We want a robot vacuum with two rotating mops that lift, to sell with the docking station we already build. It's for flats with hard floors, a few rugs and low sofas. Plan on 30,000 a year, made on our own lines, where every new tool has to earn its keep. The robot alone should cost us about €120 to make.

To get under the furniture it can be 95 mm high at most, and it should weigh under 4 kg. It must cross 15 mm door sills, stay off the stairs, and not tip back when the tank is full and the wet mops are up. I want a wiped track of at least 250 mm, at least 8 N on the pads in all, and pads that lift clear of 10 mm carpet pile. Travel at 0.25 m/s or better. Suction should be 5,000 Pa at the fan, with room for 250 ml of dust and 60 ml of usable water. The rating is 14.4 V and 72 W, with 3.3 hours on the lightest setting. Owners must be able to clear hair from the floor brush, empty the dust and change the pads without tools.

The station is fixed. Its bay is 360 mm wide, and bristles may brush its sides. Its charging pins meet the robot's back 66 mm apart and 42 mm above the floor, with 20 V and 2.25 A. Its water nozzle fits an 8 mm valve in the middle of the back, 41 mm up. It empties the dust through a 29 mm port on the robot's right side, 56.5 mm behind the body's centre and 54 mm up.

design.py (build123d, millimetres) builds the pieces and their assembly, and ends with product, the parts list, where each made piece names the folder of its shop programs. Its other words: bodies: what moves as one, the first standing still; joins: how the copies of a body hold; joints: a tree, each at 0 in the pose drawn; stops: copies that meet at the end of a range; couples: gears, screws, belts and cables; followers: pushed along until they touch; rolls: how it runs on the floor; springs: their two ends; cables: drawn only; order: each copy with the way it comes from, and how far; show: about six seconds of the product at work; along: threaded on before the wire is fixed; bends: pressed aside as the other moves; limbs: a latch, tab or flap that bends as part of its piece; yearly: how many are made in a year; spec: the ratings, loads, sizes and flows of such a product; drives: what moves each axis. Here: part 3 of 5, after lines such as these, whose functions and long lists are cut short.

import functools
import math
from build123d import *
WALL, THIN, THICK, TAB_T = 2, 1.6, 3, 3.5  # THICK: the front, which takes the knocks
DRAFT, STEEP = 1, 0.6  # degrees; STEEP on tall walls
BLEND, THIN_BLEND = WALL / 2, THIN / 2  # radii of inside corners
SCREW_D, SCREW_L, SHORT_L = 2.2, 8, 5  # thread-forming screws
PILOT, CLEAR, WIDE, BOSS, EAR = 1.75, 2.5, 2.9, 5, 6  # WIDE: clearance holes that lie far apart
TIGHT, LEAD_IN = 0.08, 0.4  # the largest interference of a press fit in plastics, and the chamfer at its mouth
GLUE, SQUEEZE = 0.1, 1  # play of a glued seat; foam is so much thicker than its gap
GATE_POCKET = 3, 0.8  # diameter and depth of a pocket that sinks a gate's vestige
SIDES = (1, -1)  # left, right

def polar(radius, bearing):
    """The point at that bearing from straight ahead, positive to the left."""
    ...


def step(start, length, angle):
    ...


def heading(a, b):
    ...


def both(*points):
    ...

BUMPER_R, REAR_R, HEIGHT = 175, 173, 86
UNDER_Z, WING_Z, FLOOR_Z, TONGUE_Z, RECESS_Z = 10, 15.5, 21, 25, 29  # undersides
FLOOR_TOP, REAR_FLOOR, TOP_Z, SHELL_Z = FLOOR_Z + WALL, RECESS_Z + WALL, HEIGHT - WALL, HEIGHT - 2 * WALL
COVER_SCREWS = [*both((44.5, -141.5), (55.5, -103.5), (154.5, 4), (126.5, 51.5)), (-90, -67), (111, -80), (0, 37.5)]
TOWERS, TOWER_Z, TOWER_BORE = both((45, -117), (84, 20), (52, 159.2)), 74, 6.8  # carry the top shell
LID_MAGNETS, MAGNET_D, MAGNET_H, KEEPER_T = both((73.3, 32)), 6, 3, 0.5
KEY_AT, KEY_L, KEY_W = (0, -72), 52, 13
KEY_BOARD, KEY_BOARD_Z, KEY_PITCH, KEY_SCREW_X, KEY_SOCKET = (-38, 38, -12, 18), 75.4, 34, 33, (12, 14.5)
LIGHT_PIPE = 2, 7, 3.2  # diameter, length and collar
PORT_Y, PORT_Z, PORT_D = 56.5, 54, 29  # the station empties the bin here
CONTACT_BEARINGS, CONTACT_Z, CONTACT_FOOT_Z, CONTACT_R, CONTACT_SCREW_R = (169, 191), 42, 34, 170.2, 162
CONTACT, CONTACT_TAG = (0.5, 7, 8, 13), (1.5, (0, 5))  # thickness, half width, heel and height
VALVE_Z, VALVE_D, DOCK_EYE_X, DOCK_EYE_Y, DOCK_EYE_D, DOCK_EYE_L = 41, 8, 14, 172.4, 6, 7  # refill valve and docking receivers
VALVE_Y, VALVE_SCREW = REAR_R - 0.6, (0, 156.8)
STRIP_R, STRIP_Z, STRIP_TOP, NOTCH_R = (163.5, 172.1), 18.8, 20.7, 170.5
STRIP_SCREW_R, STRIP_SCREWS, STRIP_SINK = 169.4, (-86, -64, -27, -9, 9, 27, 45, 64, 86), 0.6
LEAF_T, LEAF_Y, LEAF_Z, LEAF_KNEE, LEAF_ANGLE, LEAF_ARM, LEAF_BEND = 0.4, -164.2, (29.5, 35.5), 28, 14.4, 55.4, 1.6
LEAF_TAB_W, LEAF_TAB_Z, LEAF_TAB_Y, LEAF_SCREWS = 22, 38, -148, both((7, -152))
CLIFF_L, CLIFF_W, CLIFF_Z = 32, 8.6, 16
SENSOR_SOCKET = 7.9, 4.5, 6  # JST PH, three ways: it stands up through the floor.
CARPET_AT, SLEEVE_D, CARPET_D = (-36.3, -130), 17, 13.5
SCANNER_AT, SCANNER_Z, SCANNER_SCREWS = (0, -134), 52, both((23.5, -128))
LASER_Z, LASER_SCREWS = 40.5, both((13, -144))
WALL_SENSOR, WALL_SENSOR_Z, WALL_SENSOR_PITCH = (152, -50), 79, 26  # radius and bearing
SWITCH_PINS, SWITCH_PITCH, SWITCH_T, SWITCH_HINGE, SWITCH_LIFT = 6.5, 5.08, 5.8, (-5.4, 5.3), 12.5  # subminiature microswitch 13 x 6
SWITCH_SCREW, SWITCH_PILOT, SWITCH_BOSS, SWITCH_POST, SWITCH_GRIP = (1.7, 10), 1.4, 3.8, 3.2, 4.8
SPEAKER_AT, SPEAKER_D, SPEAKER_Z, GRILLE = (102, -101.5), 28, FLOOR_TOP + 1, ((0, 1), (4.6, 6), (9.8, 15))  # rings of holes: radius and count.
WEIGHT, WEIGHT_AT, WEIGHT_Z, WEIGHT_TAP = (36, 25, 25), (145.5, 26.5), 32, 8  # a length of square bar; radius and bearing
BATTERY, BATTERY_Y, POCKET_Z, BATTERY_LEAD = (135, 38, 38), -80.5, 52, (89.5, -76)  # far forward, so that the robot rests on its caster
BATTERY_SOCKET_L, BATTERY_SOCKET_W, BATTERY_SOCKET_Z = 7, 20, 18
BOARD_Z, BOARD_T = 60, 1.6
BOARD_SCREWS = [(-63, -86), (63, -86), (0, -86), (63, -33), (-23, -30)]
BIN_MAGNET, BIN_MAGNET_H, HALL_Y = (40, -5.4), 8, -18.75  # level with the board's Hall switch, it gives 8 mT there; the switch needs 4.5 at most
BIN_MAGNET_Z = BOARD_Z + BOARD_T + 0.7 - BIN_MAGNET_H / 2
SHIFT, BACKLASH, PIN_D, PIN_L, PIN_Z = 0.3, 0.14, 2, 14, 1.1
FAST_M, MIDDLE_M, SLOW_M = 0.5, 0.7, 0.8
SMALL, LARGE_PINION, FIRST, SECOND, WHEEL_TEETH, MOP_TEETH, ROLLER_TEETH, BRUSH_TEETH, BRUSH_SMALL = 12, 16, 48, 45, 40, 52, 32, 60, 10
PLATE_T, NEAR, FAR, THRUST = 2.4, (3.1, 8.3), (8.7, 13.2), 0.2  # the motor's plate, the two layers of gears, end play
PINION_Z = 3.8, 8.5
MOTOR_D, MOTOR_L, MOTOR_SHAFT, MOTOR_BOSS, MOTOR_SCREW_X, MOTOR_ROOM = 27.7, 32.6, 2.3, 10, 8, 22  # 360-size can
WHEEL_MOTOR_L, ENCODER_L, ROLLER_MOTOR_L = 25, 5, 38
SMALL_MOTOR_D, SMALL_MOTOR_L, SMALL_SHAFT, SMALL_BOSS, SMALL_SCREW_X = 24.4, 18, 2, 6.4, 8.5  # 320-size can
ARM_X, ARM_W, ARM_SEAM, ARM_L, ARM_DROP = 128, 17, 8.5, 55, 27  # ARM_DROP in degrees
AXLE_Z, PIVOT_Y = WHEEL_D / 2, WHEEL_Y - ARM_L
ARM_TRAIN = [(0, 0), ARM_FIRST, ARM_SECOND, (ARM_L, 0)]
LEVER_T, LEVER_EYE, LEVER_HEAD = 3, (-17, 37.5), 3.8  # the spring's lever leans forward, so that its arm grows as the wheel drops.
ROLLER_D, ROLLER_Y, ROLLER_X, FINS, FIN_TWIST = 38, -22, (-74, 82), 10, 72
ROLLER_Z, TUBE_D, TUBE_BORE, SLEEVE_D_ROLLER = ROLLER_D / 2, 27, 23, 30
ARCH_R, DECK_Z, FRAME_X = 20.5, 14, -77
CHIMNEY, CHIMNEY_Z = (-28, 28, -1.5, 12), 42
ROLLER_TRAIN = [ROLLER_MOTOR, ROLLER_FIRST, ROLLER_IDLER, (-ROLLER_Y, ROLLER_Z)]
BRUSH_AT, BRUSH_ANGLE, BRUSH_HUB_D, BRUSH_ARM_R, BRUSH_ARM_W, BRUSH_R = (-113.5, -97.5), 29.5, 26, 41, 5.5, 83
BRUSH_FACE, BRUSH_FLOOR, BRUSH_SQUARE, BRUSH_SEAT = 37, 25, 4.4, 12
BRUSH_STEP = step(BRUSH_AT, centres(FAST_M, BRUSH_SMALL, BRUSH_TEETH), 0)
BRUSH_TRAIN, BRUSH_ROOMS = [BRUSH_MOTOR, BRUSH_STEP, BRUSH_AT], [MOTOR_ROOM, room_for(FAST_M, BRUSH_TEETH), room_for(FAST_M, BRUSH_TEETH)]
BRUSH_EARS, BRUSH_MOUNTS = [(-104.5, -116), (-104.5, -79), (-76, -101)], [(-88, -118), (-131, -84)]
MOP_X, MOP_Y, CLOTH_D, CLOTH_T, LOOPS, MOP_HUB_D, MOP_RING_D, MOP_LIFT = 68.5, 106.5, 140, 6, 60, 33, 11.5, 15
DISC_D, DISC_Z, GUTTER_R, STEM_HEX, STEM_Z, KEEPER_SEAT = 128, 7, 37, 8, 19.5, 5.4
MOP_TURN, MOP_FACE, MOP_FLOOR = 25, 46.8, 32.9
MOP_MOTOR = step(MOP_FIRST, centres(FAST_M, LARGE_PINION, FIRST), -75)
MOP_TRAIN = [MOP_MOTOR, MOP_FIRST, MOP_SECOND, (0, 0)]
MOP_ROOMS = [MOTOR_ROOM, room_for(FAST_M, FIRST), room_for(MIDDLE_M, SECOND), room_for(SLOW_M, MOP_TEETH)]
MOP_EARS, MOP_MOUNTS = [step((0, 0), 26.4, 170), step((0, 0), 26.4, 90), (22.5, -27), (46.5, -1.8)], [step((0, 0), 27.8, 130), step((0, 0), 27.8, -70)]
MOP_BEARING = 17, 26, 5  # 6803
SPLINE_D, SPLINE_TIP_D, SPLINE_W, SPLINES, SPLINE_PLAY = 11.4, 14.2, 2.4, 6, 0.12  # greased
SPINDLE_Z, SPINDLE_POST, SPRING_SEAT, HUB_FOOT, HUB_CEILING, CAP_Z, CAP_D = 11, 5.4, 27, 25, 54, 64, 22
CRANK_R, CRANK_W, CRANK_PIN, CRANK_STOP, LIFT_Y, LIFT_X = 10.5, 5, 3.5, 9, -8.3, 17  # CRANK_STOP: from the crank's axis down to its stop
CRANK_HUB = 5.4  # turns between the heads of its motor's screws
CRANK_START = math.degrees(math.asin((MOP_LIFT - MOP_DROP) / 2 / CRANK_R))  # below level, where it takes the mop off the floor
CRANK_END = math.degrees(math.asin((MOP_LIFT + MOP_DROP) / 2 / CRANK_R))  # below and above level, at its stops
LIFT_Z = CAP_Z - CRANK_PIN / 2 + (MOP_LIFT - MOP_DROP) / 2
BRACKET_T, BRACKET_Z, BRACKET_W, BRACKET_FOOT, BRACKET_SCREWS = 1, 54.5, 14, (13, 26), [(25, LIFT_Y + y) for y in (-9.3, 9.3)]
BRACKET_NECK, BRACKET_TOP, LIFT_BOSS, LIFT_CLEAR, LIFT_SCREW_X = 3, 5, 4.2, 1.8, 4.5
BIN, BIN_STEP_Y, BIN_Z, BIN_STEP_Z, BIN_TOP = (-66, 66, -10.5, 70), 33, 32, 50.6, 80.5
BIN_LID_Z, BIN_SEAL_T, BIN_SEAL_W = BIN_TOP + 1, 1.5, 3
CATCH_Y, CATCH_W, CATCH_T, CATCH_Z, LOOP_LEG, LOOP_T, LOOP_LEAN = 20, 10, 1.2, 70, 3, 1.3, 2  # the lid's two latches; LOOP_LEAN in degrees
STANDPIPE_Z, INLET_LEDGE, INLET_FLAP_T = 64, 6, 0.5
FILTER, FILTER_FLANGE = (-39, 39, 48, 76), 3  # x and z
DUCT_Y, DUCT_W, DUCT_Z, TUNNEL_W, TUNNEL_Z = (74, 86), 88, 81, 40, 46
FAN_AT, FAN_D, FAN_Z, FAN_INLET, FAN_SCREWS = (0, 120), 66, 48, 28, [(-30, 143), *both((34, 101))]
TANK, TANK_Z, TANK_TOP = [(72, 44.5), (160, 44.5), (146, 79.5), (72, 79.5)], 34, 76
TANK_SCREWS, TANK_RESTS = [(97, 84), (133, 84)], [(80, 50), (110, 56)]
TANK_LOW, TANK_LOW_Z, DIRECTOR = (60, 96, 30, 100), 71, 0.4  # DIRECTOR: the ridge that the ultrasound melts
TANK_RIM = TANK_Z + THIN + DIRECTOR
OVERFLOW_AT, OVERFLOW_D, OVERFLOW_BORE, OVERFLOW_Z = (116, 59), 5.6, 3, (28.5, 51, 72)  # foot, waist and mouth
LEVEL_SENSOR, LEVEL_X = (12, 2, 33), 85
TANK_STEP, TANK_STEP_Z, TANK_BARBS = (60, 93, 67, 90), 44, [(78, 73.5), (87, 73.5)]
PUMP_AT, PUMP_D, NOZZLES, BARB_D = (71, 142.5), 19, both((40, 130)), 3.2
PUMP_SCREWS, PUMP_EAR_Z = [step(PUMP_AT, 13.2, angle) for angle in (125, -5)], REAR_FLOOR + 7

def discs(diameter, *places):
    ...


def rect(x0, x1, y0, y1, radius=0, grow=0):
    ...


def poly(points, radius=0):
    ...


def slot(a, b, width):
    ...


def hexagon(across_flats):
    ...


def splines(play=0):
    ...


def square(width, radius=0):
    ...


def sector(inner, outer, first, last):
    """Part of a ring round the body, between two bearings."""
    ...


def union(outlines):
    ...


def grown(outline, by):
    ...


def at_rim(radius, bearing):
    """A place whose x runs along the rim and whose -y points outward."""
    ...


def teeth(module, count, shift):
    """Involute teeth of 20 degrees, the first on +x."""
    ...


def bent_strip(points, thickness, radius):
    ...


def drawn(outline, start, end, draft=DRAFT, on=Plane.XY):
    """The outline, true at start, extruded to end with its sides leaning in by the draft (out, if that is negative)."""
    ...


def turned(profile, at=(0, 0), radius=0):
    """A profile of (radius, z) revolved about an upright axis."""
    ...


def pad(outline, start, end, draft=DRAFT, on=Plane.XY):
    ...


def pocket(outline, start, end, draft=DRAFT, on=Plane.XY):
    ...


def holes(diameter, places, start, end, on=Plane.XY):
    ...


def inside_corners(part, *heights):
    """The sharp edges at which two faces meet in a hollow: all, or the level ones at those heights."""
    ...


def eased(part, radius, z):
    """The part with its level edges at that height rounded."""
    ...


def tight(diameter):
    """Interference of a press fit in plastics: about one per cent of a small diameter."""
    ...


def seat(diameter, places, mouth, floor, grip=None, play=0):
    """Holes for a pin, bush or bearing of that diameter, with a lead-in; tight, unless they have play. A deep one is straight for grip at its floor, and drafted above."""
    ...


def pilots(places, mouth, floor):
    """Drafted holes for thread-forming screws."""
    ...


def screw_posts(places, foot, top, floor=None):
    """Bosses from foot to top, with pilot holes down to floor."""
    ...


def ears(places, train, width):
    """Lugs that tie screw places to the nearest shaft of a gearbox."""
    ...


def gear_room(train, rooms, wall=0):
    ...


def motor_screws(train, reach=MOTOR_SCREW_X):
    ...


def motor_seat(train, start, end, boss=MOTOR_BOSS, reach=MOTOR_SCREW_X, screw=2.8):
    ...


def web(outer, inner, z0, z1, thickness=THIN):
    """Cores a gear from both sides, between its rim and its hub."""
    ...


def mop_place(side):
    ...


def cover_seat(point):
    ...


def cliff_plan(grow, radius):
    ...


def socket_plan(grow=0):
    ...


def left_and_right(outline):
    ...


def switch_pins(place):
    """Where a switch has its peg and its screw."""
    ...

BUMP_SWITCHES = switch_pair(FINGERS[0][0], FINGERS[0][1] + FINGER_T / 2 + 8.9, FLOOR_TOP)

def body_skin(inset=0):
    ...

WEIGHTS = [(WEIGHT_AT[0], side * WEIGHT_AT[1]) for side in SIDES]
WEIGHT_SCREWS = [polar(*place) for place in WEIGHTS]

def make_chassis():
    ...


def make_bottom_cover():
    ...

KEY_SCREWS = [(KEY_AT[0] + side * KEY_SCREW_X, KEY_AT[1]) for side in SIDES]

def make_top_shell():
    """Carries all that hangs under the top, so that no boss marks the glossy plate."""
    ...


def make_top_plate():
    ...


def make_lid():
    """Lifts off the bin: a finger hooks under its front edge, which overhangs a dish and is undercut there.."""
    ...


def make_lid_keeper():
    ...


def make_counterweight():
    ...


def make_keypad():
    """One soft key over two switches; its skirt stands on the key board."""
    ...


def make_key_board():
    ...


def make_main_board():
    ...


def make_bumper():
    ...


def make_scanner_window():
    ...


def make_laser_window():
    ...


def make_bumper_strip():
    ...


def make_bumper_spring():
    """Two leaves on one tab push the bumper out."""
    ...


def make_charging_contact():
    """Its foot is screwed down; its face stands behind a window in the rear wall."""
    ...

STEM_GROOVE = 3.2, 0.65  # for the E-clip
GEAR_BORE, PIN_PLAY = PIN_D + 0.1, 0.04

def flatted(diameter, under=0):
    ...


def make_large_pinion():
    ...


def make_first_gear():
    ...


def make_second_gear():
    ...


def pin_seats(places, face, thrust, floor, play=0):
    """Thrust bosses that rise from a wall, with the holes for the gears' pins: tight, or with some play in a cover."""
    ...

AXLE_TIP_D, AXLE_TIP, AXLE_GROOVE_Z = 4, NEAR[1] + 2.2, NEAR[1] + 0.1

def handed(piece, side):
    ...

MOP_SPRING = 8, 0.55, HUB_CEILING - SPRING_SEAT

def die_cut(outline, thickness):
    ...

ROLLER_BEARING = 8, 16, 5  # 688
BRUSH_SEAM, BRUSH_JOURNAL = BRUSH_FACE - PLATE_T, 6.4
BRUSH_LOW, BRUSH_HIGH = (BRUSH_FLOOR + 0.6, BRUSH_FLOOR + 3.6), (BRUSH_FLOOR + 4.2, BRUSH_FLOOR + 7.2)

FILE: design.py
def make_brush_gear_case():
    bottom = FLOOR_TOP + 0.3
    with BuildPart() as case:
        pad(gear_room(BRUSH_TRAIN, BRUSH_ROOMS, THIN) + ears(BRUSH_EARS, BRUSH_TRAIN, BOSS), BRUSH_SEAM, bottom)
        pocket(gear_room(BRUSH_TRAIN, BRUSH_ROOMS), BRUSH_FLOOR, BRUSH_SEAM, -STEEP)
        fillet(inside_corners(case.part, BRUSH_FLOOR), THIN_BLEND)
        pad(discs(BRUSH_JOURNAL + 4.4, BRUSH_AT), bottom, 18)
        pad(discs(BRUSH_JOURNAL + 3, BRUSH_AT), BRUSH_FLOOR, BRUSH_LOW[0] - THRUST, 0)
        holes(BRUSH_JOURNAL + 0.15, [BRUSH_AT], 18, BRUSH_LOW[0])
        pin_seats([BRUSH_STEP], BRUSH_FLOOR, BRUSH_LOW[0] - THRUST, bottom)
        add(pilots(BRUSH_EARS, BRUSH_SEAM, bottom + 1.5), mode=Mode.SUBTRACT)
    return case.part


def make_brush_gear_lid():
    with BuildPart() as lid:
        pad(gear_room(BRUSH_TRAIN, BRUSH_ROOMS, THIN) + ears(BRUSH_EARS + BRUSH_MOUNTS, BRUSH_TRAIN, EAR), BRUSH_SEAM, BRUSH_FACE, 0)
        pin_seats([BRUSH_STEP], BRUSH_SEAM, BRUSH_HIGH[1] + 0.5, BRUSH_FACE - PIN_Z + 0.1, PIN_PLAY)
        pad(discs(3.6, BRUSH_AT), BRUSH_SEAM, BRUSH_LOW[1] + THRUST, STEEP)  # keeps the output gear down
        motor_seat(BRUSH_TRAIN, BRUSH_SEAM, BRUSH_FACE, SMALL_BOSS, SMALL_SCREW_X, 2.2)
        holes(CLEAR, BRUSH_EARS + BRUSH_MOUNTS, BRUSH_SEAM, BRUSH_FACE)
    return lid.part


def make_brush_step_gear():
    with BuildPart() as gear:
        pad(teeth(FAST_M, BRUSH_TEETH, -SHIFT), *BRUSH_HIGH, 0)
        pocket(discs(FAST_M * BRUSH_TEETH - 5) - discs(5.4), BRUSH_HIGH[1], BRUSH_HIGH[0] + 1.5, 3)
        pad(teeth(FAST_M, BRUSH_SMALL, SHIFT), BRUSH_LOW[0], BRUSH_HIGH[0], 0)
        pad(discs(5), BRUSH_HIGH[1], BRUSH_HIGH[1] + 0.3, 0)
        holes(GEAR_BORE, [(0, 0)], BRUSH_LOW[0], BRUSH_HIGH[1] + 0.3)
    return gear.part

def make_brush_gear():
    with BuildPart() as gear:
        pad(teeth(FAST_M, BRUSH_TEETH, -SHIFT), *BRUSH_LOW, 0)
        pocket(discs(FAST_M * BRUSH_TEETH - 5) - discs(BRUSH_JOURNAL), BRUSH_LOW[1], BRUSH_LOW[0] + 1.5, 3)
        pad(discs(BRUSH_JOURNAL), BRUSH_LOW[0], 17.5, 0)
        pad(square(BRUSH_SQUARE), 17.5, BRUSH_SEAT + THIN, STEEP)
        add(pilots([(0, 0)], BRUSH_SEAT + THIN, BRUSH_SEAT + THIN + 9), mode=Mode.SUBTRACT)
        pocket(discs(2.2), BRUSH_LOW[1], BRUSH_LOW[0] - 1.5)
    return gear.part


BRUSH_SLOPE = [(8, 10.8), (22, 9), (32, 5.5), (BRUSH_ARM_R, 3.9)]  # underside of an arm: radius and z
TUFT_W, TUFT_T, TUFT_ROOT, TUFT_Z, TUFT_DIP = 3.4, 1.2, 35, 6.6, 14  # free, the tips would stand 5 below the floor


def make_side_brush():
    rim = BRUSH_HUB_D / 2
    arm = poly([*BRUSH_SLOPE, *[(r, z + 2.6) for r, z in BRUSH_SLOPE[:0:-1]], (rim, 13.6), (BRUSH_SLOPE[0][0], 13.6)])
    groove = poly([(TUFT_ROOT, TUFT_Z), step((TUFT_ROOT, TUFT_Z), 8, -TUFT_DIP), (TUFT_ROOT + 8, 12), (TUFT_ROOT, 12)])
    with BuildPart() as brush:
        add(turned([(0, 9.6), (6, 9.6), (10, 11), (rim, 13.4), (rim - 0.1, 17), (0, 17)]))
        for k in range(3):
            upright = Plane.XZ.rotated((0, 0, 120 * k))
            pad(arm, -BRUSH_ARM_W / 2, BRUSH_ARM_W / 2, 0, upright)
            pocket(groove, -TUFT_W / 2, TUFT_W / 2, 0, upright)  # for the tuft
        add(turned([(4.8, 11.6), (6, 11.6), (9, 12.6), (rim - 2.2, 14.4), (rim - 1.8, 17), (4.7, 17)]), mode=Mode.SUBTRACT)
        pocket(square(BRUSH_SQUARE + 0.1), 17, BRUSH_SEAT + THIN, STEEP)
        holes(6.4, [(0, 0)], 9.6, BRUSH_SEAT)
        holes(CLEAR, [(0, 0)], BRUSH_SEAT, 17)
    return brush.part


# ---------------------------------------------------------------- mops

MOP_SEAM = MOP_FACE - PLATE_T
MOP_GEAR_Z = MOP_FACE - NEAR[1], MOP_FACE - NEAR[0]
MOP_LOW_BEARING = MOP_FLOOR - MOP_BEARING[2]
SPINDLE_TOP = HUB_CEILING - MOP_LIFT - 0.3
KEEPER_Z = STEM_Z + 2.4  # top of the steel nut that the magnet holds


def make_mop_case(side=1):
    bottom, (_, outer, _) = REAR_FLOOR + 0.2, MOP_BEARING
    with BuildPart() as case:
        pad(gear_room(MOP_TRAIN, MOP_ROOMS, THIN + 0.1) + ears(MOP_EARS, MOP_TRAIN, BOSS), MOP_SEAM, bottom, STEEP)
        pad(discs(outer + 3.4), bottom, MOP_LOW_BEARING - 1.3)
        pocket(gear_room(MOP_TRAIN, MOP_ROOMS), MOP_FLOOR, MOP_SEAM, -STEEP)
        fillet(inside_corners(case.part, bottom, MOP_FLOOR), THIN_BLEND)
        seat(outer, [(0, 0)], MOP_FLOOR, MOP_LOW_BEARING)
        holes(outer - 3, [(0, 0)], MOP_LOW_BEARING - 1.3, MOP_LOW_BEARING)
        pin_seats(MOP_TRAIN[1:3], MOP_FLOOR, MOP_FACE - FAR[1] - THRUST, bottom)
        add(pilots(MOP_EARS, MOP_SEAM, bottom + 1.5), mode=Mode.SUBTRACT)
    return handed(case.part, side)


def make_mop_lid(side=1):
    _, outer, width = MOP_BEARING
    end = math.radians(CRANK_END)
    stop = (CRANK_STOP * math.cos(end) - CRANK_W / 2) / math.sin(end)
    with BuildPart() as lid:
        pad(gear_room(MOP_TRAIN, MOP_ROOMS, THIN + 0.1) + ears(MOP_EARS + MOP_MOUNTS, MOP_TRAIN, EAR - 0.6) + discs(MOTOR_D - 1, MOP_MOTOR), MOP_SEAM, MOP_FACE, 0)
        pad(discs(outer + 3.8), MOP_FACE, MOP_SEAM + width + 1.5)
        pad(rect(LIFT_X - 5.3, LIFT_X - 1.7, LIFT_Y - stop, LIFT_Y + stop), LIFT_Z - CRANK_STOP, MOP_FACE, -STEEP)  # stops the crank both ways
        seat(outer, [(0, 0)], MOP_SEAM, MOP_SEAM + width)
        holes(outer - 3, [(0, 0)], MOP_SEAM, MOP_SEAM + width + 1.5)
        pin_seats(MOP_TRAIN[1:3], MOP_SEAM, MOP_FACE - NEAR[0] + THRUST, MOP_FACE - PIN_Z + 0.1, PIN_PLAY)
        screw_posts(BRACKET_SCREWS, MOP_FACE, BRACKET_Z)
        motor_seat(MOP_TRAIN, MOP_SEAM, MOP_FACE)
        holes(CLEAR, MOP_EARS + MOP_MOUNTS, MOP_SEAM, MOP_FACE)
    return handed(lid.part, side)


def make_mop_case_left():
    return make_mop_case(1)


def make_mop_case_right():
    return make_mop_case(-1)


def make_mop_lid_left():
    return make_mop_lid(1)


def make_mop_lid_right():
    return make_mop_lid(-1)


def make_mop_gear():
    """Its hollow hub runs in two ball bearings. It drives the spindle by splines, and guides it at both ends: by the splines, and by the post in its ceiling."""
    bore, _, width = MOP_BEARING
    with BuildPart() as gear:
        pad(teeth(SLOW_M, MOP_TEETH, -SHIFT), *MOP_GEAR_Z, 0)
        web(SLOW_M * MOP_TEETH - 6.4, bore + 1.4, *MOP_GEAR_Z, WALL)
        pad(discs(bore + 1), MOP_GEAR_Z[0], MOP_FLOOR, STEEP)
        pad(discs(bore + 1), MOP_GEAR_Z[1], MOP_SEAM, 0)
        pad(discs(bore + TIGHT), MOP_LOW_BEARING, MOP_SEAM + width, 0)
        pad(discs(bore - 0.1), MOP_LOW_BEARING, HUB_FOOT, 2)
        pad(discs(bore - 0.3), MOP_SEAM + width, HUB_CEILING + WALL)
        pocket(splines(SPLINE_PLAY), HUB_FOOT, HUB_CEILING, STEEP)
        holes(SPINDLE_POST + 0.75, [(0, 0)], HUB_CEILING, HUB_CEILING + WALL)
    return gear.part


def make_mop_spindle():
    with BuildPart() as spindle:
        pad(splines(), SPINDLE_Z, SPINDLE_TOP, STEEP)
        pocket(hexagon(STEM_HEX + 0.3), SPINDLE_Z, KEEPER_Z, STEEP)
        seat(MAGNET_D, [(0, 0)], KEEPER_Z, KEEPER_Z + MAGNET_H, play=GLUE)
        pocket(discs(MOP_SPRING[0] + 0.7), SPINDLE_TOP, SPRING_SEAT, STEEP)
        pad(discs(SPINDLE_POST), CAP_Z, SPRING_SEAT, -STEEP)
        pocket(discs(3), KEEPER_Z + MAGNET_H, CAP_Z - 11, STEEP)
        add(pilots([(0, 0)], CAP_Z, CAP_Z - 9), mode=Mode.SUBTRACT)
    return spindle.part


def make_mop_cap():
    """The crank lifts the spindle by this cap."""
    with BuildPart() as cap:
        pad(discs(CAP_D), CAP_Z, CAP_Z + WALL, 0)
        pad(discs(SPINDLE_POST + 2.8) - discs(SPINDLE_POST + 0.2), CAP_Z, CAP_Z - 3, 0)
        holes(CLEAR, [(0, 0)], CAP_Z, CAP_Z + WALL)
    return cap.part


def lift_shaft(under=0):
    return discs(3 - under) - rect(-2, 2, 1, 2)  # D shaft of an N20 gear motor


def make_lift_crank():
    """Its arm meets the stop with the mop let down, and its tail with the mop lifted; the controller finds both by the encoder standing still."""
    with BuildPart() as crank:
        pad(slot((-CRANK_R, 0), (CRANK_R, 0), CRANK_W) + discs(7), 2.8, 5.4, 0)
        pad(discs(CRANK_HUB), 2.8, 1.3, 0)
        pad(discs(CRANK_PIN, (CRANK_R, 0)), 5.4, 11.5, 0)
        pocket(lift_shaft(tight(3)), 1.3, 5.4, 0)
    return crank.part


def make_lift_bracket():
    """Carries the N20 lift motor by its face. The origin lies under the motor's axis, in the plane of that face."""
    rise, (length, width) = LIFT_Z - BRACKET_Z, BRACKET_FOOT
    half = BRACKET_T / 2
    with BuildPart() as bracket:
        pad(bent_strip([(-half, rise + BRACKET_TOP), (-half, half), (BRACKET_NECK, half)], BRACKET_T, BRACKET_T), -BRACKET_W / 2, BRACKET_W / 2, 0, Plane.XZ)
        pad(rect(BRACKET_NECK, length, -width / 2, width / 2, 1.5), 0, BRACKET_T, 0)
        holes(CLEAR, [(x - LIFT_X, y - LIFT_Y) for x, y in BRACKET_SCREWS], 0, BRACKET_T)
        holes(LIFT_BOSS, [(0, rise)], -BRACKET_T, 0, Plane.YZ)
        holes(LIFT_CLEAR, both((LIFT_SCREW_X, rise)), -BRACKET_T, 0, Plane.YZ)
    return bracket.part


def make_mop_disc():
    top = DISC_Z + WALL
    with BuildPart() as disc:
        pad(discs(DISC_D), DISC_Z, top + 2.4)
        pocket(discs(DISC_D - 2.8), top + 2.4, top)
        # Rim, ribs, and a gutter whose slots lead the water to the cloth
        rings = [discs(2 * r) - discs(2 * r - 2.8) for r in (GUTTER_R + 6.4, GUTTER_R - 5)]
        spoke = rect(9.5, GUTTER_R - 6, -0.6, 0.6) + rect(GUTTER_R + 6, DISC_D / 2 - 1, -0.6, 0.6)
        pad(union(rings + [Rot(0, 0, 45 * k) * spoke for k in range(8)]), top, top + 2.4, 0)
        pocket(union([sector(GUTTER_R - 2, GUTTER_R + 2, 45 * k + 8, 45 * k + 37) for k in range(8)]), DISC_Z, top, 0)
        pad(discs(MOP_RING_D), DISC_Z, DISC_Z - 3, 0)
        pad(discs(MOP_RING_D - 0.3), DISC_Z - 3, 2.6, 3)
        pad(hexagon(STEM_HEX + 0.1), top, STEM_Z, STEEP)
        pocket(discs(6.4), 2.6, KEEPER_SEAT)
        pocket(discs(3.1), STEM_Z, KEEPER_SEAT, -STEEP)
    return disc.part


def make_mop_hub():
    with BuildPart() as hub:
        pad(discs(MOP_HUB_D), DISC_Z, DISC_Z - 3, 0)
        pad(discs(MOP_HUB_D), DISC_Z - 3, 2.8, 10)
        pocket(discs(MOP_HUB_D - 3) - discs(MOP_RING_D + 3.4), DISC_Z, 2.8 + THIN)
        seat(MOP_RING_D, [(0, 0)], DISC_Z, DISC_Z - 3, play=GLUE)
        pocket(discs(MOP_RING_D + GLUE), DISC_Z - 3, 2.8, -5)
    return hub.part


def cloth_outline():
    """A ring of looped microfibre, with its fringe. The hub centres it, and the hook tape holds and drives it."""
    root = CLOTH_D / 2 - 2
    with BuildSketch() as sketch:
        with BuildLine():
            for k in range(LOOPS):
                ThreePointArc(*[step((0, 0), r, 360 * (k + part) / LOOPS) for r, part in ((root, 0), (CLOTH_D / 2, 0.5), (root, 1))])
        make_face()
        Circle((MOP_HUB_D - SQUEEZE) / 2, mode=Mode.SUBTRACT)
    return sketch.sketch


def make_mop_cloth():
    return die_cut(cloth_outline(), CLOTH_T)


def tape_outline():
    return discs(DISC_D - 4) - discs(2 * GUTTER_R + 12)


def make_hook_tape():
    return die_cut(tape_outline(), DISC_Z - CLOTH_T)


# ---------------------------------------------------------------- air and water

FLAP_D, FLAP_T, FLAP_HINGE, PORT_SEAT_D, MUFFLER_T = 22, 1.5, 5, 26, 5
BIN_PORT_X, BIN_REAR = BIN[0] + 0.3 - FLAP_T, BIN[3] + 0.3
PORT_GAP, FILTER_GAP = 2, 2
DUCT_GATE = PORT_Y, PORT_Z + 9.6
PORT_SEAL_T, FILTER_SEAL_T, FAN_SEAL_T, BATTERY_PAD_T = (gap + SQUEEZE for gap in (PORT_GAP, FILTER_GAP, FAN_Z - TUNNEL_Z, POCKET_Z - UNDER_Z - WALL - BATTERY[2]))


def bin_form(inset=0):
    tub = drawn(rect(*BIN, 5 - inset, -inset), BIN_TOP, BIN_Z + inset, STEEP)
    return tub - eased(drawn(rect(-90, 90, -40, BIN_STEP_Y + inset), BIN_Z, BIN_STEP_Z + inset), THIN_BLEND + inset, BIN_STEP_Z + inset)


def make_dust_bin():
    with BuildPart() as tub:
        add(bin_form())
        chamfer(tub.faces().sort_by(Axis.Z)[0].edges(), 1)  # leads the bin in past its seals
        pad(discs(PORT_SEAT_D, (PORT_Y, PORT_Z)), BIN[0] + 4, BIN_PORT_X + 0.5, 0, Plane.YZ)  # seat for the port's seal, with the flap sunk in it
        pad(discs(PORT_SEAT_D, (PORT_Y, PORT_Z)), BIN_PORT_X + 0.5, BIN_PORT_X, 30, Plane.YZ)
        pad(rect(*FILTER, 3, FILTER_FLANGE), 1 - BIN[3], -BIN_REAR, 0, Plane.XZ)  # seat for the filter
        add(bin_form(THIN), mode=Mode.SUBTRACT)
        pad(left_and_right(rect(BIN[1] - 1, BIN[1] + CATCH_T, CATCH_Y - CATCH_W / 2, CATCH_Y + CATCH_W / 2)), BIN_TOP, CATCH_Z, STEEP)  # catches for the lid
        pad(inlet_flap_outline(), BIN_STEP_Z + THIN, STANDPIPE_Z)  # the standpipe, with a hollow ledge for its flap
        pocket(rect(*CHIMNEY, 1.5), BIN_STEP_Z, STANDPIPE_Z)
        pocket(rect(*CHIMNEY[:2], CHIMNEY[3] + THIN, CHIMNEY[3] + INLET_LEDGE - THIN, 1.2), BIN_STEP_Z, STANDPIPE_Z - THIN)
        fillet(inside_corners(tub.part, BIN_Z + THIN, BIN_STEP_Z + THIN, STANDPIPE_Z - THIN), THIN_BLEND)
        fillet([corner for corner in inside_corners(tub.part) if abs(corner.center().X) < BIN[1] - THIN and corner.center().Y < BIN[3] - THIN], THIN_BLEND)
        pad(discs(MAGNET_D + 3.2, BIN_MAGNET), BIN_MAGNET_Z + BIN_MAGNET_H / 2, BIN_STEP_Z + THIN, -DRAFT)
        seat(MAGNET_D, [BIN_MAGNET], BIN_MAGNET_Z + BIN_MAGNET_H / 2, BIN_MAGNET_Z, play=GLUE)
        pocket(discs(MAGNET_D - 2, BIN_MAGNET), BIN_MAGNET_Z, BIN_STEP_Z + THIN)
        holes(FLAP_D + 0.5, [(PORT_Y, PORT_Z)], BIN_PORT_X, BIN_PORT_X + FLAP_T, Plane.YZ)
        pocket(Pos(PORT_Y, PORT_Z) * (discs(FLAP_D - 3) & rect(-FLAP_D, FLAP_D, -FLAP_D, FLAP_HINGE)), BIN_PORT_X, BIN[0] + 3, 0, Plane.YZ)
        pocket(rect(*FILTER, 2), -BIN_REAR, 3 - BIN[3], 0, Plane.XZ)
    return tub.part


LOOP_FOOT = CATCH_Z - 3


def between_loops():
    return drawn(rect(*BIN, grow=0.1), BIN_LID_Z, LOOP_FOOT, -LOOP_LEAN)


def loop_lead_ins():
    foot = BIN[1] + 0.1 + (BIN_LID_Z - LOOP_FOOT) * math.tan(math.radians(LOOP_LEAN))
    return drawn(left_and_right(poly([(foot - 0.3, LOOP_FOOT), (foot + 0.7, LOOP_FOOT), (foot - 0.3, LOOP_FOOT + 2.2)])), -BIN[3], 0, 0, Plane.XZ)


def make_bin_lid():
    """Comes off for emptying and washing: a loop at each side snaps over a catch on the bin, and a thumb springs it free. In the robot, the well's walls keep the loops shut."""
    grips, top = rect(-22, 22, 22, 34, 3) + rect(-22, 22, 40, 52, 3), BIN_LID_Z + THIN
    half = CATCH_W / 2 + 0.3
    with BuildPart() as lid:
        pad(left_and_right(rect(BIN[1] - 1, BIN[1] + LOOP_T, CATCH_Y - half - LOOP_LEG, CATCH_Y + half + LOOP_LEG)), top, LOOP_FOOT, -LOOP_LEAN)
        add(between_loops(), mode=Mode.SUBTRACT)
        pocket(left_and_right(rect(BIN[1] - 2, BIN[1] + 4, CATCH_Y - half, CATCH_Y + half)), top, CATCH_Z - 0.1, STEEP)
        add(loop_lead_ins(), mode=Mode.SUBTRACT)
        pad(rect(*BIN, 5), BIN_LID_Z, top, 0)
        pad(rect(*BIN, 2, -BIN_SEAL_W - GLUE) - rect(*BIN, 1, -BIN_SEAL_W - 1.3), BIN_LID_Z, BIN_LID_Z - 2.5, 0)
        pad(grown(grips, THIN), BIN_LID_Z, BIN_LID_Z - 8)
        pocket(grips, top, top - 8)
        fillet([corner for corner in inside_corners(lid.part, top - 8, BIN_LID_Z) if abs(corner.center().X) < 30 and 15 < corner.center().Y < 60], THIN_BLEND)
    return lid.part


def bin_seal_outline():
    return rect(*BIN, 5) - rect(*BIN, 2, -BIN_SEAL_W)


def make_bin_seal():
    return die_cut(bin_seal_outline(), BIN_SEAL_T)


def inlet_flap_outline():
    return rect(*CHIMNEY[:3], CHIMNEY[3] + INLET_LEDGE - THIN, 3, THIN)


def make_inlet_flap():
    """Glued on the standpipe's ledge only. The air lifts it, and it keeps the dust in when the bin is carried."""
    return die_cut(inlet_flap_outline(), INLET_FLAP_T)


def flap_outline():
    return discs(FLAP_D)


def make_bin_flap():
    """Glued above its hinge only. The robot's own suction keeps it shut, and the station's pulls it open."""
    return die_cut(flap_outline(), FLAP_T)


def port_seal_outline():
    return discs(30) - discs(23)


def make_port_seal():
    return die_cut(port_seal_outline(), PORT_SEAL_T)


def make_emptying_duct():
    """Its x and y are the body's y and z."""
    inner, outer = BIN_PORT_X - PORT_GAP, 4 - REAR_R
    with BuildPart() as duct:
        pad(discs(PORT_D, (PORT_Y, PORT_Z)), outer, inner, STEEP)
        pocket(discs(PORT_D - 3.2, (PORT_Y, PORT_Z)), outer, inner, STEEP)
        add(Plane.YZ.to_local_coords(body_skin()), mode=Mode.INTERSECT)
        # A lug in the bore, above the flap's hinge, takes the gate in a pocket
        pad(discs(2 * GATE_POCKET[0], DUCT_GATE), inner, inner - GATE_POCKET[1] - THIN)
        pocket(discs(GATE_POCKET[0], DUCT_GATE), inner, inner - GATE_POCKET[1], 10)
    return duct.part


def riser_plan(grow=0):
    return rect(-DUCT_W / 2, DUCT_W / 2, *DUCT_Y, max(2 * THIN + grow, 0), grow)


def tunnel_plan(grow=0):
    return slot((0, DUCT_Y[0]), (FAN_AT[0], FAN_AT[1] - 1), TUNNEL_W + 2 * grow) & rect(-50, 50, DUCT_Y[0] + 5, 200)


def duct_plan(grow=0):
    return riser_plan(grow) + tunnel_plan(grow)


def riser(inset=0):
    """The duct's upright part behind the filter, or the room within it."""
    return eased(drawn(riser_plan(-inset), REAR_FLOOR, DUCT_Z - inset, STEEP), THIN_BLEND + (THIN - inset) / 2, DUCT_Z - inset)


def make_fan_duct():
    with BuildPart() as duct:
        add(riser())
        pad(tunnel_plan(), REAR_FLOOR, TUNNEL_Z, STEEP)
        fillet(inside_corners(duct.part), THIN_BLEND)
        pad(rect(*FILTER, 3, FILTER_FLANGE), -DUCT_Y[0] - THIN, -DUCT_Y[0], 0, Plane.XZ)  # seat for the seal
        add([riser(THIN), eased(drawn(tunnel_plan(-THIN), REAR_FLOOR, TUNNEL_Z - THIN, STEEP), THIN_BLEND, TUNNEL_Z - THIN)], mode=Mode.SUBTRACT)
        pocket(rect(*FILTER, 2, -1), -DUCT_Y[0], -DUCT_Y[0] - 3, 0, Plane.XZ)
        holes(FAN_INLET, [FAN_AT], TUNNEL_Z - THIN, TUNNEL_Z)
    return duct.part


def filter_seal_outline():
    return rect(*FILTER, 3, FILTER_FLANGE) - rect(*FILTER, 2, -1)


def make_filter_seal():
    return die_cut(filter_seal_outline(), FILTER_SEAL_T)


def fan_seal_outline():
    return discs(FAN_INLET + 9) - discs(FAN_INLET)


def make_fan_seal():
    return die_cut(fan_seal_outline(), FAN_SEAL_T)


def muffler_outline():
    """Coarse open-cell foam, which the exhaust passes through."""
    return rect(9, 34, FAN_Z + 1, FAN_Z + 20, 2)


def make_muffler():
    return die_cut(muffler_outline(), MUFFLER_T)


def battery_pad_outline():
    return rect(-55, 30, -12, 12, 2)


def make_battery_pad():
    return die_cut(battery_pad_outline(), BATTERY_PAD_T)


def tank_form(inset=0):
    """Steps at its inner end leave room for the leads to pass and the tubes to bend."""
    steps = [drawn(rect(*plan, grow=inset), z - inset, TANK_TOP, -DRAFT) for plan, z in ((TANK_STEP, TANK_STEP_Z), (TANK_LOW, TANK_LOW_Z))]
    return drawn(grown(poly(TANK, 4), -inset) if inset else poly(TANK, 4), TANK_RIM, TANK_TOP - inset) - steps


def make_water_tank():
    low, roof, shank = TANK_Z + THIN + 1.5, TANK_STEP_Z - THIN, BARB_D / 2
    barb = [(0, 0), (shank, 0), (shank, 2.4), (shank + 0.2, 2.7), (shank - 0.15, 5), (0, 5)]  # stripped off the mould
    with BuildPart() as tank:
        add(tank_form() - tank_form(THIN))
        fillet(inside_corners(tank.part), THIN_BLEND)
        add([Pos(0, 0, TANK_STEP_Z) * turned(barb, place) for place in TANK_BARBS])
        pad(discs(4, TANK_BARBS[0]), roof, low, STEEP)  # the pump draws through this pipe
        holes(1.3, TANK_BARBS, low, TANK_STEP_Z + 5)
    return tank.part


def make_tank_base():
    """Its pipe is the tank's vent and overflow: it leads through the chassis onto the left pad, so that no pressure can build up."""
    foot, waist, mouth = OVERFLOW_Z
    with BuildPart() as base:
        pad(poly(TANK, 4) + union([slot(p, (p[0], 76), EAR) for p in TANK_SCREWS]), TANK_Z, TANK_Z + THIN, 0)
        pad(grown(poly(TANK, 4), -0.4) - grown(poly(TANK, 4), 0.4 - THIN), TANK_Z + THIN, TANK_RIM, 35)  # energy director, drawn before it melts
        pad(grown(poly(TANK, 4), -THIN - 0.1) - grown(poly(TANK, 4), -THIN - 1.3), TANK_Z + THIN, TANK_RIM + 1.2, 0)
        pad(discs(OVERFLOW_D + 0.4, OVERFLOW_AT), mouth, TANK_Z + THIN, -STEEP)
        pad(discs(OVERFLOW_D, OVERFLOW_AT), foot, TANK_Z, -DRAFT)
        for end in (foot, mouth):
            pocket(discs(OVERFLOW_BORE, OVERFLOW_AT), waist, end, -STEEP)
        pad(discs(EAR - 0.6, *TANK_SCREWS), TANK_Z + THIN, TANK_Z + TAB_T, 0)
        pocket(discs(CLEAR, *TANK_SCREWS), TANK_Z, TANK_Z + TAB_T, -DRAFT)
    return base.part


# ---------------------------------------------------------------- bought parts


def cross_recess(top, width):
    pocket(rect(-width / 2, width / 2, -0.25, 0.25) + rect(-0.25, 0.25, -width / 2, width / 2), top, top - 1, 0)


def tapping_screw(thread, length, head=4.2, height=1.8):
    with BuildPart() as screw:
        add(turned([(0, -length), (0.09 * thread, -length), (thread / 2, 0.8 * thread - length), (thread / 2, 0), (head / 2, 0), (head / 2, 0.58 * height), (head / 3, height), (0, height)]))
        cross_recess(height, thread)
    return screw.part


def pan_screw(thread, length, head, height):
    with BuildPart() as screw:
        add(turned([(0, -length), (0.4 * thread, -length), (thread / 2, 0.3 - length), (thread / 2, 0), (head / 2, 0), (head / 2, 0.45 * height), (0.29 * head, height), (0, height)]))
        cross_recess(height, head / 2)
    return screw.part


def ring(bore, outside, width):
    return die_cut(discs(outside) - discs(bore), width)


def dowel(diameter, length):
    with BuildPart() as pin:
        pad(discs(diameter), 0, length, 0)
        chamfer(pin.edges().filter_by(GeomType.CIRCLE), 0.2)
    return pin.part


def bearing_rings(bore, outside, width):
    race = bore + (outside - bore) / 3
    return ring(bore, race, width), ring(race + 0.1, outside, width)


def make_e_clip():
    return die_cut(discs(7) - discs(STEM_GROOVE[0]) - poly([(0, -1.3), (5, -2.2), (5, 2.2), (0, 1.3)]), 0.6)


def make_keeper_nut():
    return die_cut(hexagon(5.5) - discs(3), KEEPER_Z - STEM_Z)


def motor_can(diameter, length, boss, reach, thread, shaft, encoder=0):
    """Its face lies on z = 0, its can at -z."""
    with BuildPart() as can:
        pad(discs(diameter), 0, -length, 0)
        chamfer(can.edges().filter_by(GeomType.CIRCLE), 0.6)
        pad(discs(boss), 0, boss / 5, 0)
        if encoder:
            pad(discs(diameter - 3), -length, -length - THIN, 0)  # Hall sensor board
            pad(discs(12), -length - THIN, -length - encoder, 0)  # magnet's cap
        else:
            pad(discs(boss - 2), -length, -length - 2, 0)
            pad(left_and_right(rect(diameter / 3, diameter / 3 + 0.5, -1.2, 1.2)), -length, -length - 2.5, 0)  # terminals
        holes(shaft + 0.04, [(0, 0)], boss / 5, -12)
        holes(thread, both((reach, 0)), 0, -3)
    return can.part


ROLLER_SOCKET = 7.4, 7, 5.8  # JST XH, two ways


def make_roller_motor():
    """Ordered with a suppression board, whose socket faces up: the module is plugged from below, outside its bay."""
    width, height, depth = ROLLER_SOCKET
    with BuildPart() as motor:
        add(motor_can(MOTOR_D, ROLLER_MOTOR_L, MOTOR_BOSS, MOTOR_SCREW_X, 2.5, MOTOR_SHAFT))
        pad(discs(MOTOR_D - 3), -ROLLER_MOTOR_L, -ROLLER_MOTOR_L - THIN, 0)
        pad(Rot(0, 0, -heading(*ROLLER_TRAIN[:2]) - 90) * rect(-width / 2, width / 2, 0, height), -ROLLER_MOTOR_L - THIN, -ROLLER_MOTOR_L - THIN - depth, 0)
    return motor.part


def motor_shaft(diameter, flat=False):
    with BuildPart() as shaft:
        pad(discs(diameter), -12, PINION_Z[0], 0)
        pad(flatted(diameter) if flat else discs(diameter), *PINION_Z, 0)
    return shaft.part


def make_lift_motor():
    with BuildPart() as motor:
        pad(rect(-6, 6, -5, 5), 0, -9, 0)
        pad(discs(12) & rect(-6, 6, -5, 5), -9, -24, 0)
        pad(rect(-6, 6, -5, 5, 1), -24, -26, 0)
        pad(discs(9), -26, -32, 0)
        pad(discs(4), 0, 0.8, 0)
        holes(3.04, [(0, 0)], 0.8, -6)
        holes(1.6, both((LIFT_SCREW_X, 0)), 0, -2)
    return motor.part


def make_lift_motor_shaft():
    """Ordered cut short, to clear the cap."""
    with BuildPart() as shaft:
        pad(discs(3), -6, 1.3, 0)
        pad(lift_shaft(), 1.3, 5.4, 0)
    return shaft.part


def make_switch():
    with BuildPart() as case:
        pad(rect(-6.4, 6.4, -1.5, 5), 0, SWITCH_T, 0)
        pad(union([rect(x - 0.25, x + 0.25, -5, -1.5) for x in (-SWITCH_PITCH, 0, SWITCH_PITCH)]), SWITCH_T / 2 - 0.6, SWITCH_T / 2 + 0.6, 0)
        holes(2, both((SWITCH_PINS / 2, 0)), 0, SWITCH_T)
        holes(1.3, [SWITCH_HINGE], SWITCH_T / 2 - 1.7, SWITCH_T / 2 + 1.7)
    return case.part


def make_switch_lever():
    with BuildPart() as lever:
        pad(Location(SWITCH_HINGE, SWITCH_LIFT) * (discs(1.2) + rect(0, 10.8, -0.15, 0.15)), SWITCH_T / 2 - 1.6, SWITCH_T / 2 + 1.6, 0)
    return lever.part


def make_battery():
    length, width, height = BATTERY
    with BuildPart() as pack:
        pad(rect(-width / 2, width / 2, 0, height, 9), -length / 2, length / 2, 0, Plane.YZ)
        socket = Pos(BATTERY_LEAD[1] - BATTERY_Y, BATTERY_SOCKET_Z - UNDER_Z - WALL) * rect(-BATTERY_SOCKET_W / 2, BATTERY_SOCKET_W / 2, -2.5, 2.5)
        pad(socket, length / 2, length / 2 + BATTERY_SOCKET_L, 0, Plane.YZ)  # the pack unplugs here, from below
    return pack.part


SCANNER_BASE_H = 14


def make_scanner_base():
    screws = [(x - SCANNER_AT[0], y - SCANNER_AT[1]) for x, y in SCANNER_SCREWS]
    with BuildPart() as base:
        pad(rect(-19.3, 19.3, -19.3, 19.3, 4), 0, SCANNER_BASE_H, 0)
        pad(slot(*screws, 7), 0, WALL, 0)
        holes(CLEAR, screws, 0, WALL)
        holes(10.1, [(0, 0)], SCANNER_BASE_H, 4)
    return base.part


def make_scanner_head():
    with BuildPart() as head:
        pad(discs(35.4), SCANNER_BASE_H + 0.3, 29.5, 0)
        chamfer(head.edges().filter_by(GeomType.CIRCLE).sort_by(Axis.Z)[-1], 1)
        pad(discs(10), 4, SCANNER_BASE_H + 0.3, 0)
        holes(7, both((5, 21.5)), 18, 14, Plane.XZ)  # laser and lens
    return head.part


def make_obstacle_laser():
    with BuildPart() as laser:
        pad(rect(-20, 20, -160, -148.5, 1.5), LASER_Z, LASER_Z + 11, 0)
        pad(union([slot(p, (p[0], -150), EAR) for p in LASER_SCREWS]), LASER_Z, LASER_Z + WALL, 0)
        holes(CLEAR, LASER_SCREWS, LASER_Z, LASER_Z + WALL)
        holes(6, [(x, LASER_Z + 5.5) for x in (-13, 0, 13)], 160, 159, Plane.XZ)
    return laser.part


def make_wall_sensor():
    with BuildPart() as sensor:
        pad(rect(-9.5, 9.5, -4, 4, 1), 0, -10, 0)
        pad(slot(*both((WALL_SENSOR_PITCH / 2, 0)), EAR), 0, -TAB_T, 0)
        holes(CLEAR, both((WALL_SENSOR_PITCH / 2, 0)), 0, -TAB_T)
        holes(5, both((4.5, -5.5)), 4, 3, Plane.XZ)
    return sensor.part


def make_cliff_sensor():
    with BuildPart() as sensor:
        pad(cliff_plan(-1.4, 0.5) - left_and_right(rect(CLIFF_L / 2 - 1.9, CLIFF_L, -2, 2)), FLOOR_Z, FLOOR_Z - 1.6, 0)
        pad(rect(-12, -4, -2.2, 2.2) + rect(-1, 1, -2.4, 2.4) + discs(4.4, (8, 0)), FLOOR_Z - 1.6, CLIFF_Z + 1.4, 0)
        pad(socket_plan(), FLOOR_Z, FLOOR_Z + SENSOR_SOCKET[2], 0)
    return sensor.part


def make_carpet_sensor():
    with BuildPart() as sensor:
        pad(discs(CARPET_D), 0.3, 9.5, 0)
        pocket(discs(CARPET_D - 2.4), 0.3, 1.3, 0)
        pad(socket_plan(), 9.5, 9.5 + SENSOR_SOCKET[2], 0)
    return sensor.part


def make_level_sensor():
    """Stuck to the tank's outside, it reads the water through the wall."""
    width, thickness, height = LEVEL_SENSOR
    return die_cut(rect(-width / 2, width / 2, 0, height, 1), thickness)


def make_dock_receiver():
    with BuildPart() as receiver:
        add(turned([(0, 0), (1.5, 0), (DOCK_EYE_D / 2, 0.6), (DOCK_EYE_D / 2, DOCK_EYE_L), (0, DOCK_EYE_L)]))
    return receiver.part


def make_speaker():
    with BuildPart() as speaker:
        add(turned([(0, 1.6), (11.5, 0.6), (12, 0), (SPEAKER_D / 2, 0), (SPEAKER_D / 2, 2.2), (11, 3.2), (6.75, 3.2), (6.75, 5), (0, 5)]))
    return speaker.part


FAN_H, FAN_OUTLET = 21, (9, 34, 36)  # the outlet's sides and its reach from the axis

def make_fan_housing():
    screws = [(x - FAN_AT[0], y - FAN_AT[1]) for x, y in FAN_SCREWS]
    x0, x1, reach = FAN_OUTLET
    with BuildPart() as fan:
        pad(discs(FAN_D) + rect(x0, x1, 0, reach), 0, FAN_H, 0)
        pad(ears(screws, [(0, 0)], EAR), 0, WALL, 0)
        pad(discs(42), FAN_H, FAN_H + 10, 0)  # brushless motor and its driver
        pocket(discs(FAN_D - 3) + rect(x0 + 1.5, x1 - 1.5, 0, reach), 1.5, FAN_H - 1.5, 0)
        holes(FAN_INLET, [(0, 0)], 0, 1.5)
        holes(4.05, [(0, 0)], FAN_H - 1.5, FAN_H + 8)
        holes(CLEAR, screws, 0, WALL)
    return fan.part


def make_fan_impeller():
    with BuildPart() as impeller:
        pad(discs(54), FAN_H - 4, FAN_H - 2.5, 0)
        pad(union([Rot(0, 0, 40 * k) * poly([(13, 0), (24, 11), (23.4, 11.8), (12.4, 0.8)]) for k in range(9)]), 3, FAN_H - 4, 0)
        pad(discs(4), FAN_H - 2.5, FAN_H + 8, 0)
    return impeller.part


def make_filter():
    """Its x and y are the body's x and z; the pleats lie toward the bin."""
    x0, x1, z0, z1 = FILTER
    pleats = [(x0 + 1 + (x1 - x0 - 2) * k / 30, 1 + 8 * (k % 2)) for k in range(31)]
    with BuildPart() as cartridge:
        pad(rect(*FILTER, 3, FILTER_FLANGE), BIN_REAR - DUCT_Y[0] + FILTER_GAP, 0, 0)
        chamfer(cartridge.faces().sort_by(Axis.Z)[0].edges(), 0.6)
        pad(rect(*FILTER, 2, 0.15), 0, 10, 0)  # its soft frame grips the bin's window
        pocket(rect(*FILTER, 1, -1.5), -3, 10, 0)
        pad(poly(pleats + [(x, depth + 0.8) for x, depth in pleats[::-1]]), -z0 - 1, -z1 + 1, 0, Plane.XZ)
    return cartridge.part


PUMP_H, PUMP_REACH, PUMP_PORTS = 40, 14, [(-3, 36), (3, 37), (3, 31)]  # the inlet and the two outlets: y and z
VALVE_L, VALVE_BARB = 12, 9


def make_pump():
    screws, ear = [(x - PUMP_AT[0], y - PUMP_AT[1]) for x, y in PUMP_SCREWS], PUMP_EAR_Z - REAR_FLOOR
    with BuildPart() as pump:
        pad(discs(PUMP_D), 0, PUMP_H, 0)
        pad(discs(BARB_D, *PUMP_PORTS), 0, -PUMP_REACH, 0, Plane.YZ)
        pad(ears(screws, [(0, 0)], EAR), ear, ear + WALL, 0)
        holes(CLEAR, screws, ear, ear + WALL)
    return pump.part


def make_refill_valve():
    """Its mouth lies at z = 0; its barb and its screw stand across it, along y."""
    screw, foot = (0, VALVE_Y - VALVE_SCREW[1]), VALVE_D / 2
    with BuildPart() as valve:
        pad(discs(VALVE_D), 0, VALVE_L, 0)
        pad(discs(BARB_D, (0, VALVE_L - 3)), 0, -VALVE_BARB, 0, Plane.XZ)
        pad(rect(-EAR / 2, EAR / 2, VALVE_L - 1, screw[1] + EAR / 2, 1), foot - WALL, foot, 0, Plane.XZ)
        holes(CLEAR, [screw], foot - WALL, foot, Plane.XZ)
        holes(3, [(0, 0)], 0, VALVE_L - 1.5)
        holes(1.6, [(0, VALVE_L - 3)], 0, -VALVE_BARB, Plane.XZ)
    return valve.part


def make_light_pipe():
    """Its collar lies under the key's face."""
    diameter, length, collar = LIGHT_PIPE
    with BuildPart() as pipe:
        pad(discs(diameter), HEIGHT, HEIGHT - length, 0)
        pad(discs(collar), TOP_Z + 0.4, TOP_Z - 0.2, 0)
    return pipe.part


def make_tuft():
    """It lies along x from the brush's axis."""
    clamp, strands, slope = BRUSH_ARM_R + 1, 7, math.tan(math.radians(TUFT_DIP))
    middle = step((TUFT_ROOT, TUFT_Z), TUFT_T / 2, 90 - TUFT_DIP)
    side_view = bent_strip([middle, (middle[0] + (middle[1] - TUFT_T / 2) / slope, TUFT_T / 2), (BRUSH_R, TUFT_T / 2)], TUFT_T, 50)
    with BuildPart() as tuft:
        pad(rect(TUFT_ROOT, clamp + 1, -TUFT_W / 2, TUFT_W / 2), 0, 10, 0)
        for k in range(strands):
            across = (k + 0.5) / strands - 0.5
            pad(poly([(clamp, across * TUFT_W - 0.24), (BRUSH_R, across * 11.5 - 0.6), (BRUSH_R, across * 11.5 + 0.6), (clamp, across * TUFT_W + 0.24)]), 0, 10, 0)
        add(drawn(side_view, -10, 10, 0, Plane.XZ), mode=Mode.INTERSECT)
    return tuft.part


# ---------------------------------------------------------------- places

FLIP = Rot(180, 0, 0)
STAGES = [(SMALL, FIRST), (SMALL, SECOND)]
WHEEL_STAGES = STAGES + [(SMALL, WHEEL_TEETH)]
MOP_STAGES = [(LARGE_PINION, FIRST), STAGES[1], (SMALL, MOP_TEETH)]
ROLLER_STAGES = [(LARGE_PINION, FIRST), (SMALL, ROLLER_TEETH), (ROLLER_TEETH, ROLLER_TEETH)]
BRUSH_STAGES = [(SMALL, BRUSH_TEETH), (BRUSH_SMALL, BRUSH_TEETH)]


class Gearbox:
    """The places in a gearbox whose frame has z along the motor's shaft; hand -1 mirrors its layout."""

    def __init__(self, frame, train, stages, hand=1, output=0, reach=MOTOR_SCREW_X):
        self.frame, self.train, self.stages, self.hand, self.reach = frame, train, stages, hand, reach
        self.angles = [output]
        for (driver, driven), a, b in list(zip(stages, train, train[1:]))[::-1]:
            line = heading(b, a)
            self.angles.insert(0, line + 180 + ((line - self.angles[0]) * driven + 180) / driver)

    def at(self, point, z=0, angle=0):
        return self.frame * Pos(point[0], self.hand * point[1], z) * Rot(0, 0, self.hand * angle)

    def shaft(self, k, z=0):
        return self.at(self.train[k], z, self.angles[k])

    def motor(self):
        return self.at(self.train[0], 0, heading(*self.train[:2]) + 90)

    def motor_screws(self):
        return [self.at(point, PLATE_T) for point in motor_screws(self.train, self.reach)]


ARMS = [Gearbox(Plane((side * ARM_X, PIVOT_Y, AXLE_Z), (0, 1, 0), (side, 0, 0)).location, ARM_TRAIN, WHEEL_STAGES, side) for side in SIDES]
MOPS = [Gearbox(mop_place(side) * Pos(0, 0, MOP_FACE) * FLIP, MOP_TRAIN, MOP_STAGES, -side) for side in SIDES]
ROLLER = Gearbox(Plane((FRAME_X, 0, 0), (0, -1, 0), (-1, 0, 0)).location, ROLLER_TRAIN, ROLLER_STAGES)
BRUSH = Gearbox(Pos(0, 0, BRUSH_FACE) * FLIP, BRUSH_TRAIN, BRUSH_STAGES, -1, BRUSH_ANGLE, SMALL_SCREW_X)
MOP_PLACES = [mop_place(side) for side in SIDES]
LIFTS = [mop_place(side) * Plane((LIFT_X, side * LIFT_Y, LIFT_Z), (0, -1, 0), (-1, 0, 0)).location for side in SIDES]
CRANKS = [lift * Rot(0, 0, -90 - side * (90 - CRANK_START)) for lift, side in zip(LIFTS, SIDES)]
ROLLER_AXIS = Plane((ROLLER_X[0], ROLLER_Y, ROLLER_Z), (0, 1, 0), (1, 0, 0)).location
BRUSH_PLACE = Pos(*BRUSH_AT) * Rot(0, 0, BRUSH_ANGLE)
LEVER_X = ARM_X + ARM_SEAM - LEVER_T / 2
LEVEL_PLACE = Pos(LEVEL_X, TANK[0][1], TANK_RIM) * Rot(90 - DRAFT, 0, 0) * Pos(0, 1.5)
AXLE_CLIPS = [arm.shaft(3, AXLE_GROOVE_Z + 0.02) for arm in ARMS]
CONTACTS = [Pos(0, 0, CONTACT_FOOT_Z) * at_rim(CONTACT_SCREW_R, bearing) for bearing in CONTACT_BEARINGS]


def across(x, y=0, z=0):
    """A place whose z points along the body's x."""
    return Pos(x, y, z) * Plane.YZ.location


def forward(x, y, z):
    """A place whose z points ahead."""
    return Pos(x, y, z) * Plane.XZ.location


if __name__ == "__main__":
    screw, short_screw, switch_screw = tapping_screw(SCREW_D, SCREW_L), tapping_screw(SCREW_D, SHORT_L), tapping_screw(*SWITCH_SCREW, 3.2, 1.4)
    motor_screw, small_screw, lift_screw, keeper_screw = pan_screw(2.5, 5, 5, 2.1), pan_screw(2, 5, 4, 1.6), pan_screw(1.6, 2.5, 3.2, 1.3), pan_screw(3, 16, 5.6, 2.4)
    pin, magnet, washer = dowel(PIN_D, PIN_L), dowel(MAGNET_D, MAGNET_H), ring(3.2, 7, 0.5)
    motor, shaft = motor_can(MOTOR_D, MOTOR_L, MOTOR_BOSS, MOTOR_SCREW_X, 2.5, MOTOR_SHAFT), motor_shaft(MOTOR_SHAFT)
    wheel_motor = motor_can(MOTOR_D, WHEEL_MOTOR_L, MOTOR_BOSS, MOTOR_SCREW_X, 2.5, MOTOR_SHAFT, ENCODER_L)
    first_gear, second_gear, large_pinion = make_first_gear(), make_second_gear(), make_large_pinion()
    switch, switch_lever = make_switch(), make_switch_lever()
    mop_inner, mop_outer = bearing_rings(*MOP_BEARING)
    roller_inner, roller_outer = bearing_rings(*ROLLER_BEARING)
    mop_bearings = [place * Pos(0, 0, z) for z in (MOP_LOW_BEARING, MOP_SEAM) for place in MOP_PLACES]

    def each(piece, places):
        return [place * piece for place in places]

    def above(places, z):
        return [Pos(*place, z) for place in places]

    def below(places, z):
        return [Pos(*place, z) * FLIP for place in places]

    assembly = Compound(children=[
        make_chassis(),  # Chassis-1
        make_bottom_cover(),  # Bottom cover-1
        *each(screw, [Pos(*place, cover_seat(place)) * FLIP for place in COVER_SCREWS]),  # Cover screw
        make_top_shell(),  # Top shell-1
        make_top_plate(),  # Top plate-1
        *each(screw, below(TOWERS, TOWER_Z - WALL)),  # Top screw
        make_lid(),  # Lid-1
        *each(magnet, above(LID_MAGNETS, TOP_Z - MAGNET_H)),  # Lid magnet
        *each(make_lid_keeper(), above(LID_MAGNETS, TOP_Z)),  # Lid keeper
        Pos(*KEY_AT) * make_keypad(),  # Keypad-1
        Pos(*KEY_AT) * make_light_pipe(),  # Light pipe-1
        Pos(*KEY_AT, KEY_BOARD_Z) * make_key_board(),  # Key board-1
        *each(screw, below(KEY_SCREWS, KEY_BOARD_Z)),  # Key board screw
        Pos(0, 0, BOARD_Z) * make_main_board(),  # Main board-1
        *each(screw, above(BOARD_SCREWS, BOARD_Z + BOARD_T)),  # Main board screw
        Pos(0, BATTERY_Y, UNDER_Z + WALL) * make_battery(),  # Battery-1
        Pos(0, BATTERY_Y, POCKET_Z - BATTERY_PAD_T) * make_battery_pad(),  # Battery pad-1
        *each(make_counterweight(), [Pos(0, 0, WEIGHT_Z) * at_rim(*place) for place in WEIGHTS]),  # Counterweight
        *each(keeper_screw, below(WEIGHT_SCREWS, FLOOR_Z)),  # Counterweight screw
        *each(make_charging_contact(), CONTACTS),  # Charging contact
        *each(short_screw, [place * Pos(0, 0, CONTACT[0]) for place in CONTACTS]),  # Contact screw
        Pos(*SPEAKER_AT, SPEAKER_Z) * make_speaker(),  # Speaker-1
        # Bumper
        make_bumper(),  # Bumper-1
        make_scanner_window(),  # Scanner window-1
        make_laser_window(),  # Laser window-1
        make_bumper_strip(),  # Bumper strip-1
        *each(screw, below([polar(STRIP_SCREW_R, b) for b in STRIP_SCREWS], STRIP_Z + STRIP_SINK)),  # Strip screw
        make_bumper_spring(),  # Bumper spring-1
        *each(short_screw, above(LEAF_SCREWS, LEAF_TAB_Z + LEAF_T)),  # Spring screw
        *each(switch, BUMP_SWITCHES),  # Bumper switch
        *each(switch_lever, BUMP_SWITCHES),  # Bumper switch lever
        *each(switch_screw, above([switch_pins(place)[1] for place in BUMP_SWITCHES], FLOOR_TOP + SWITCH_T)),  # Bumper switch screw
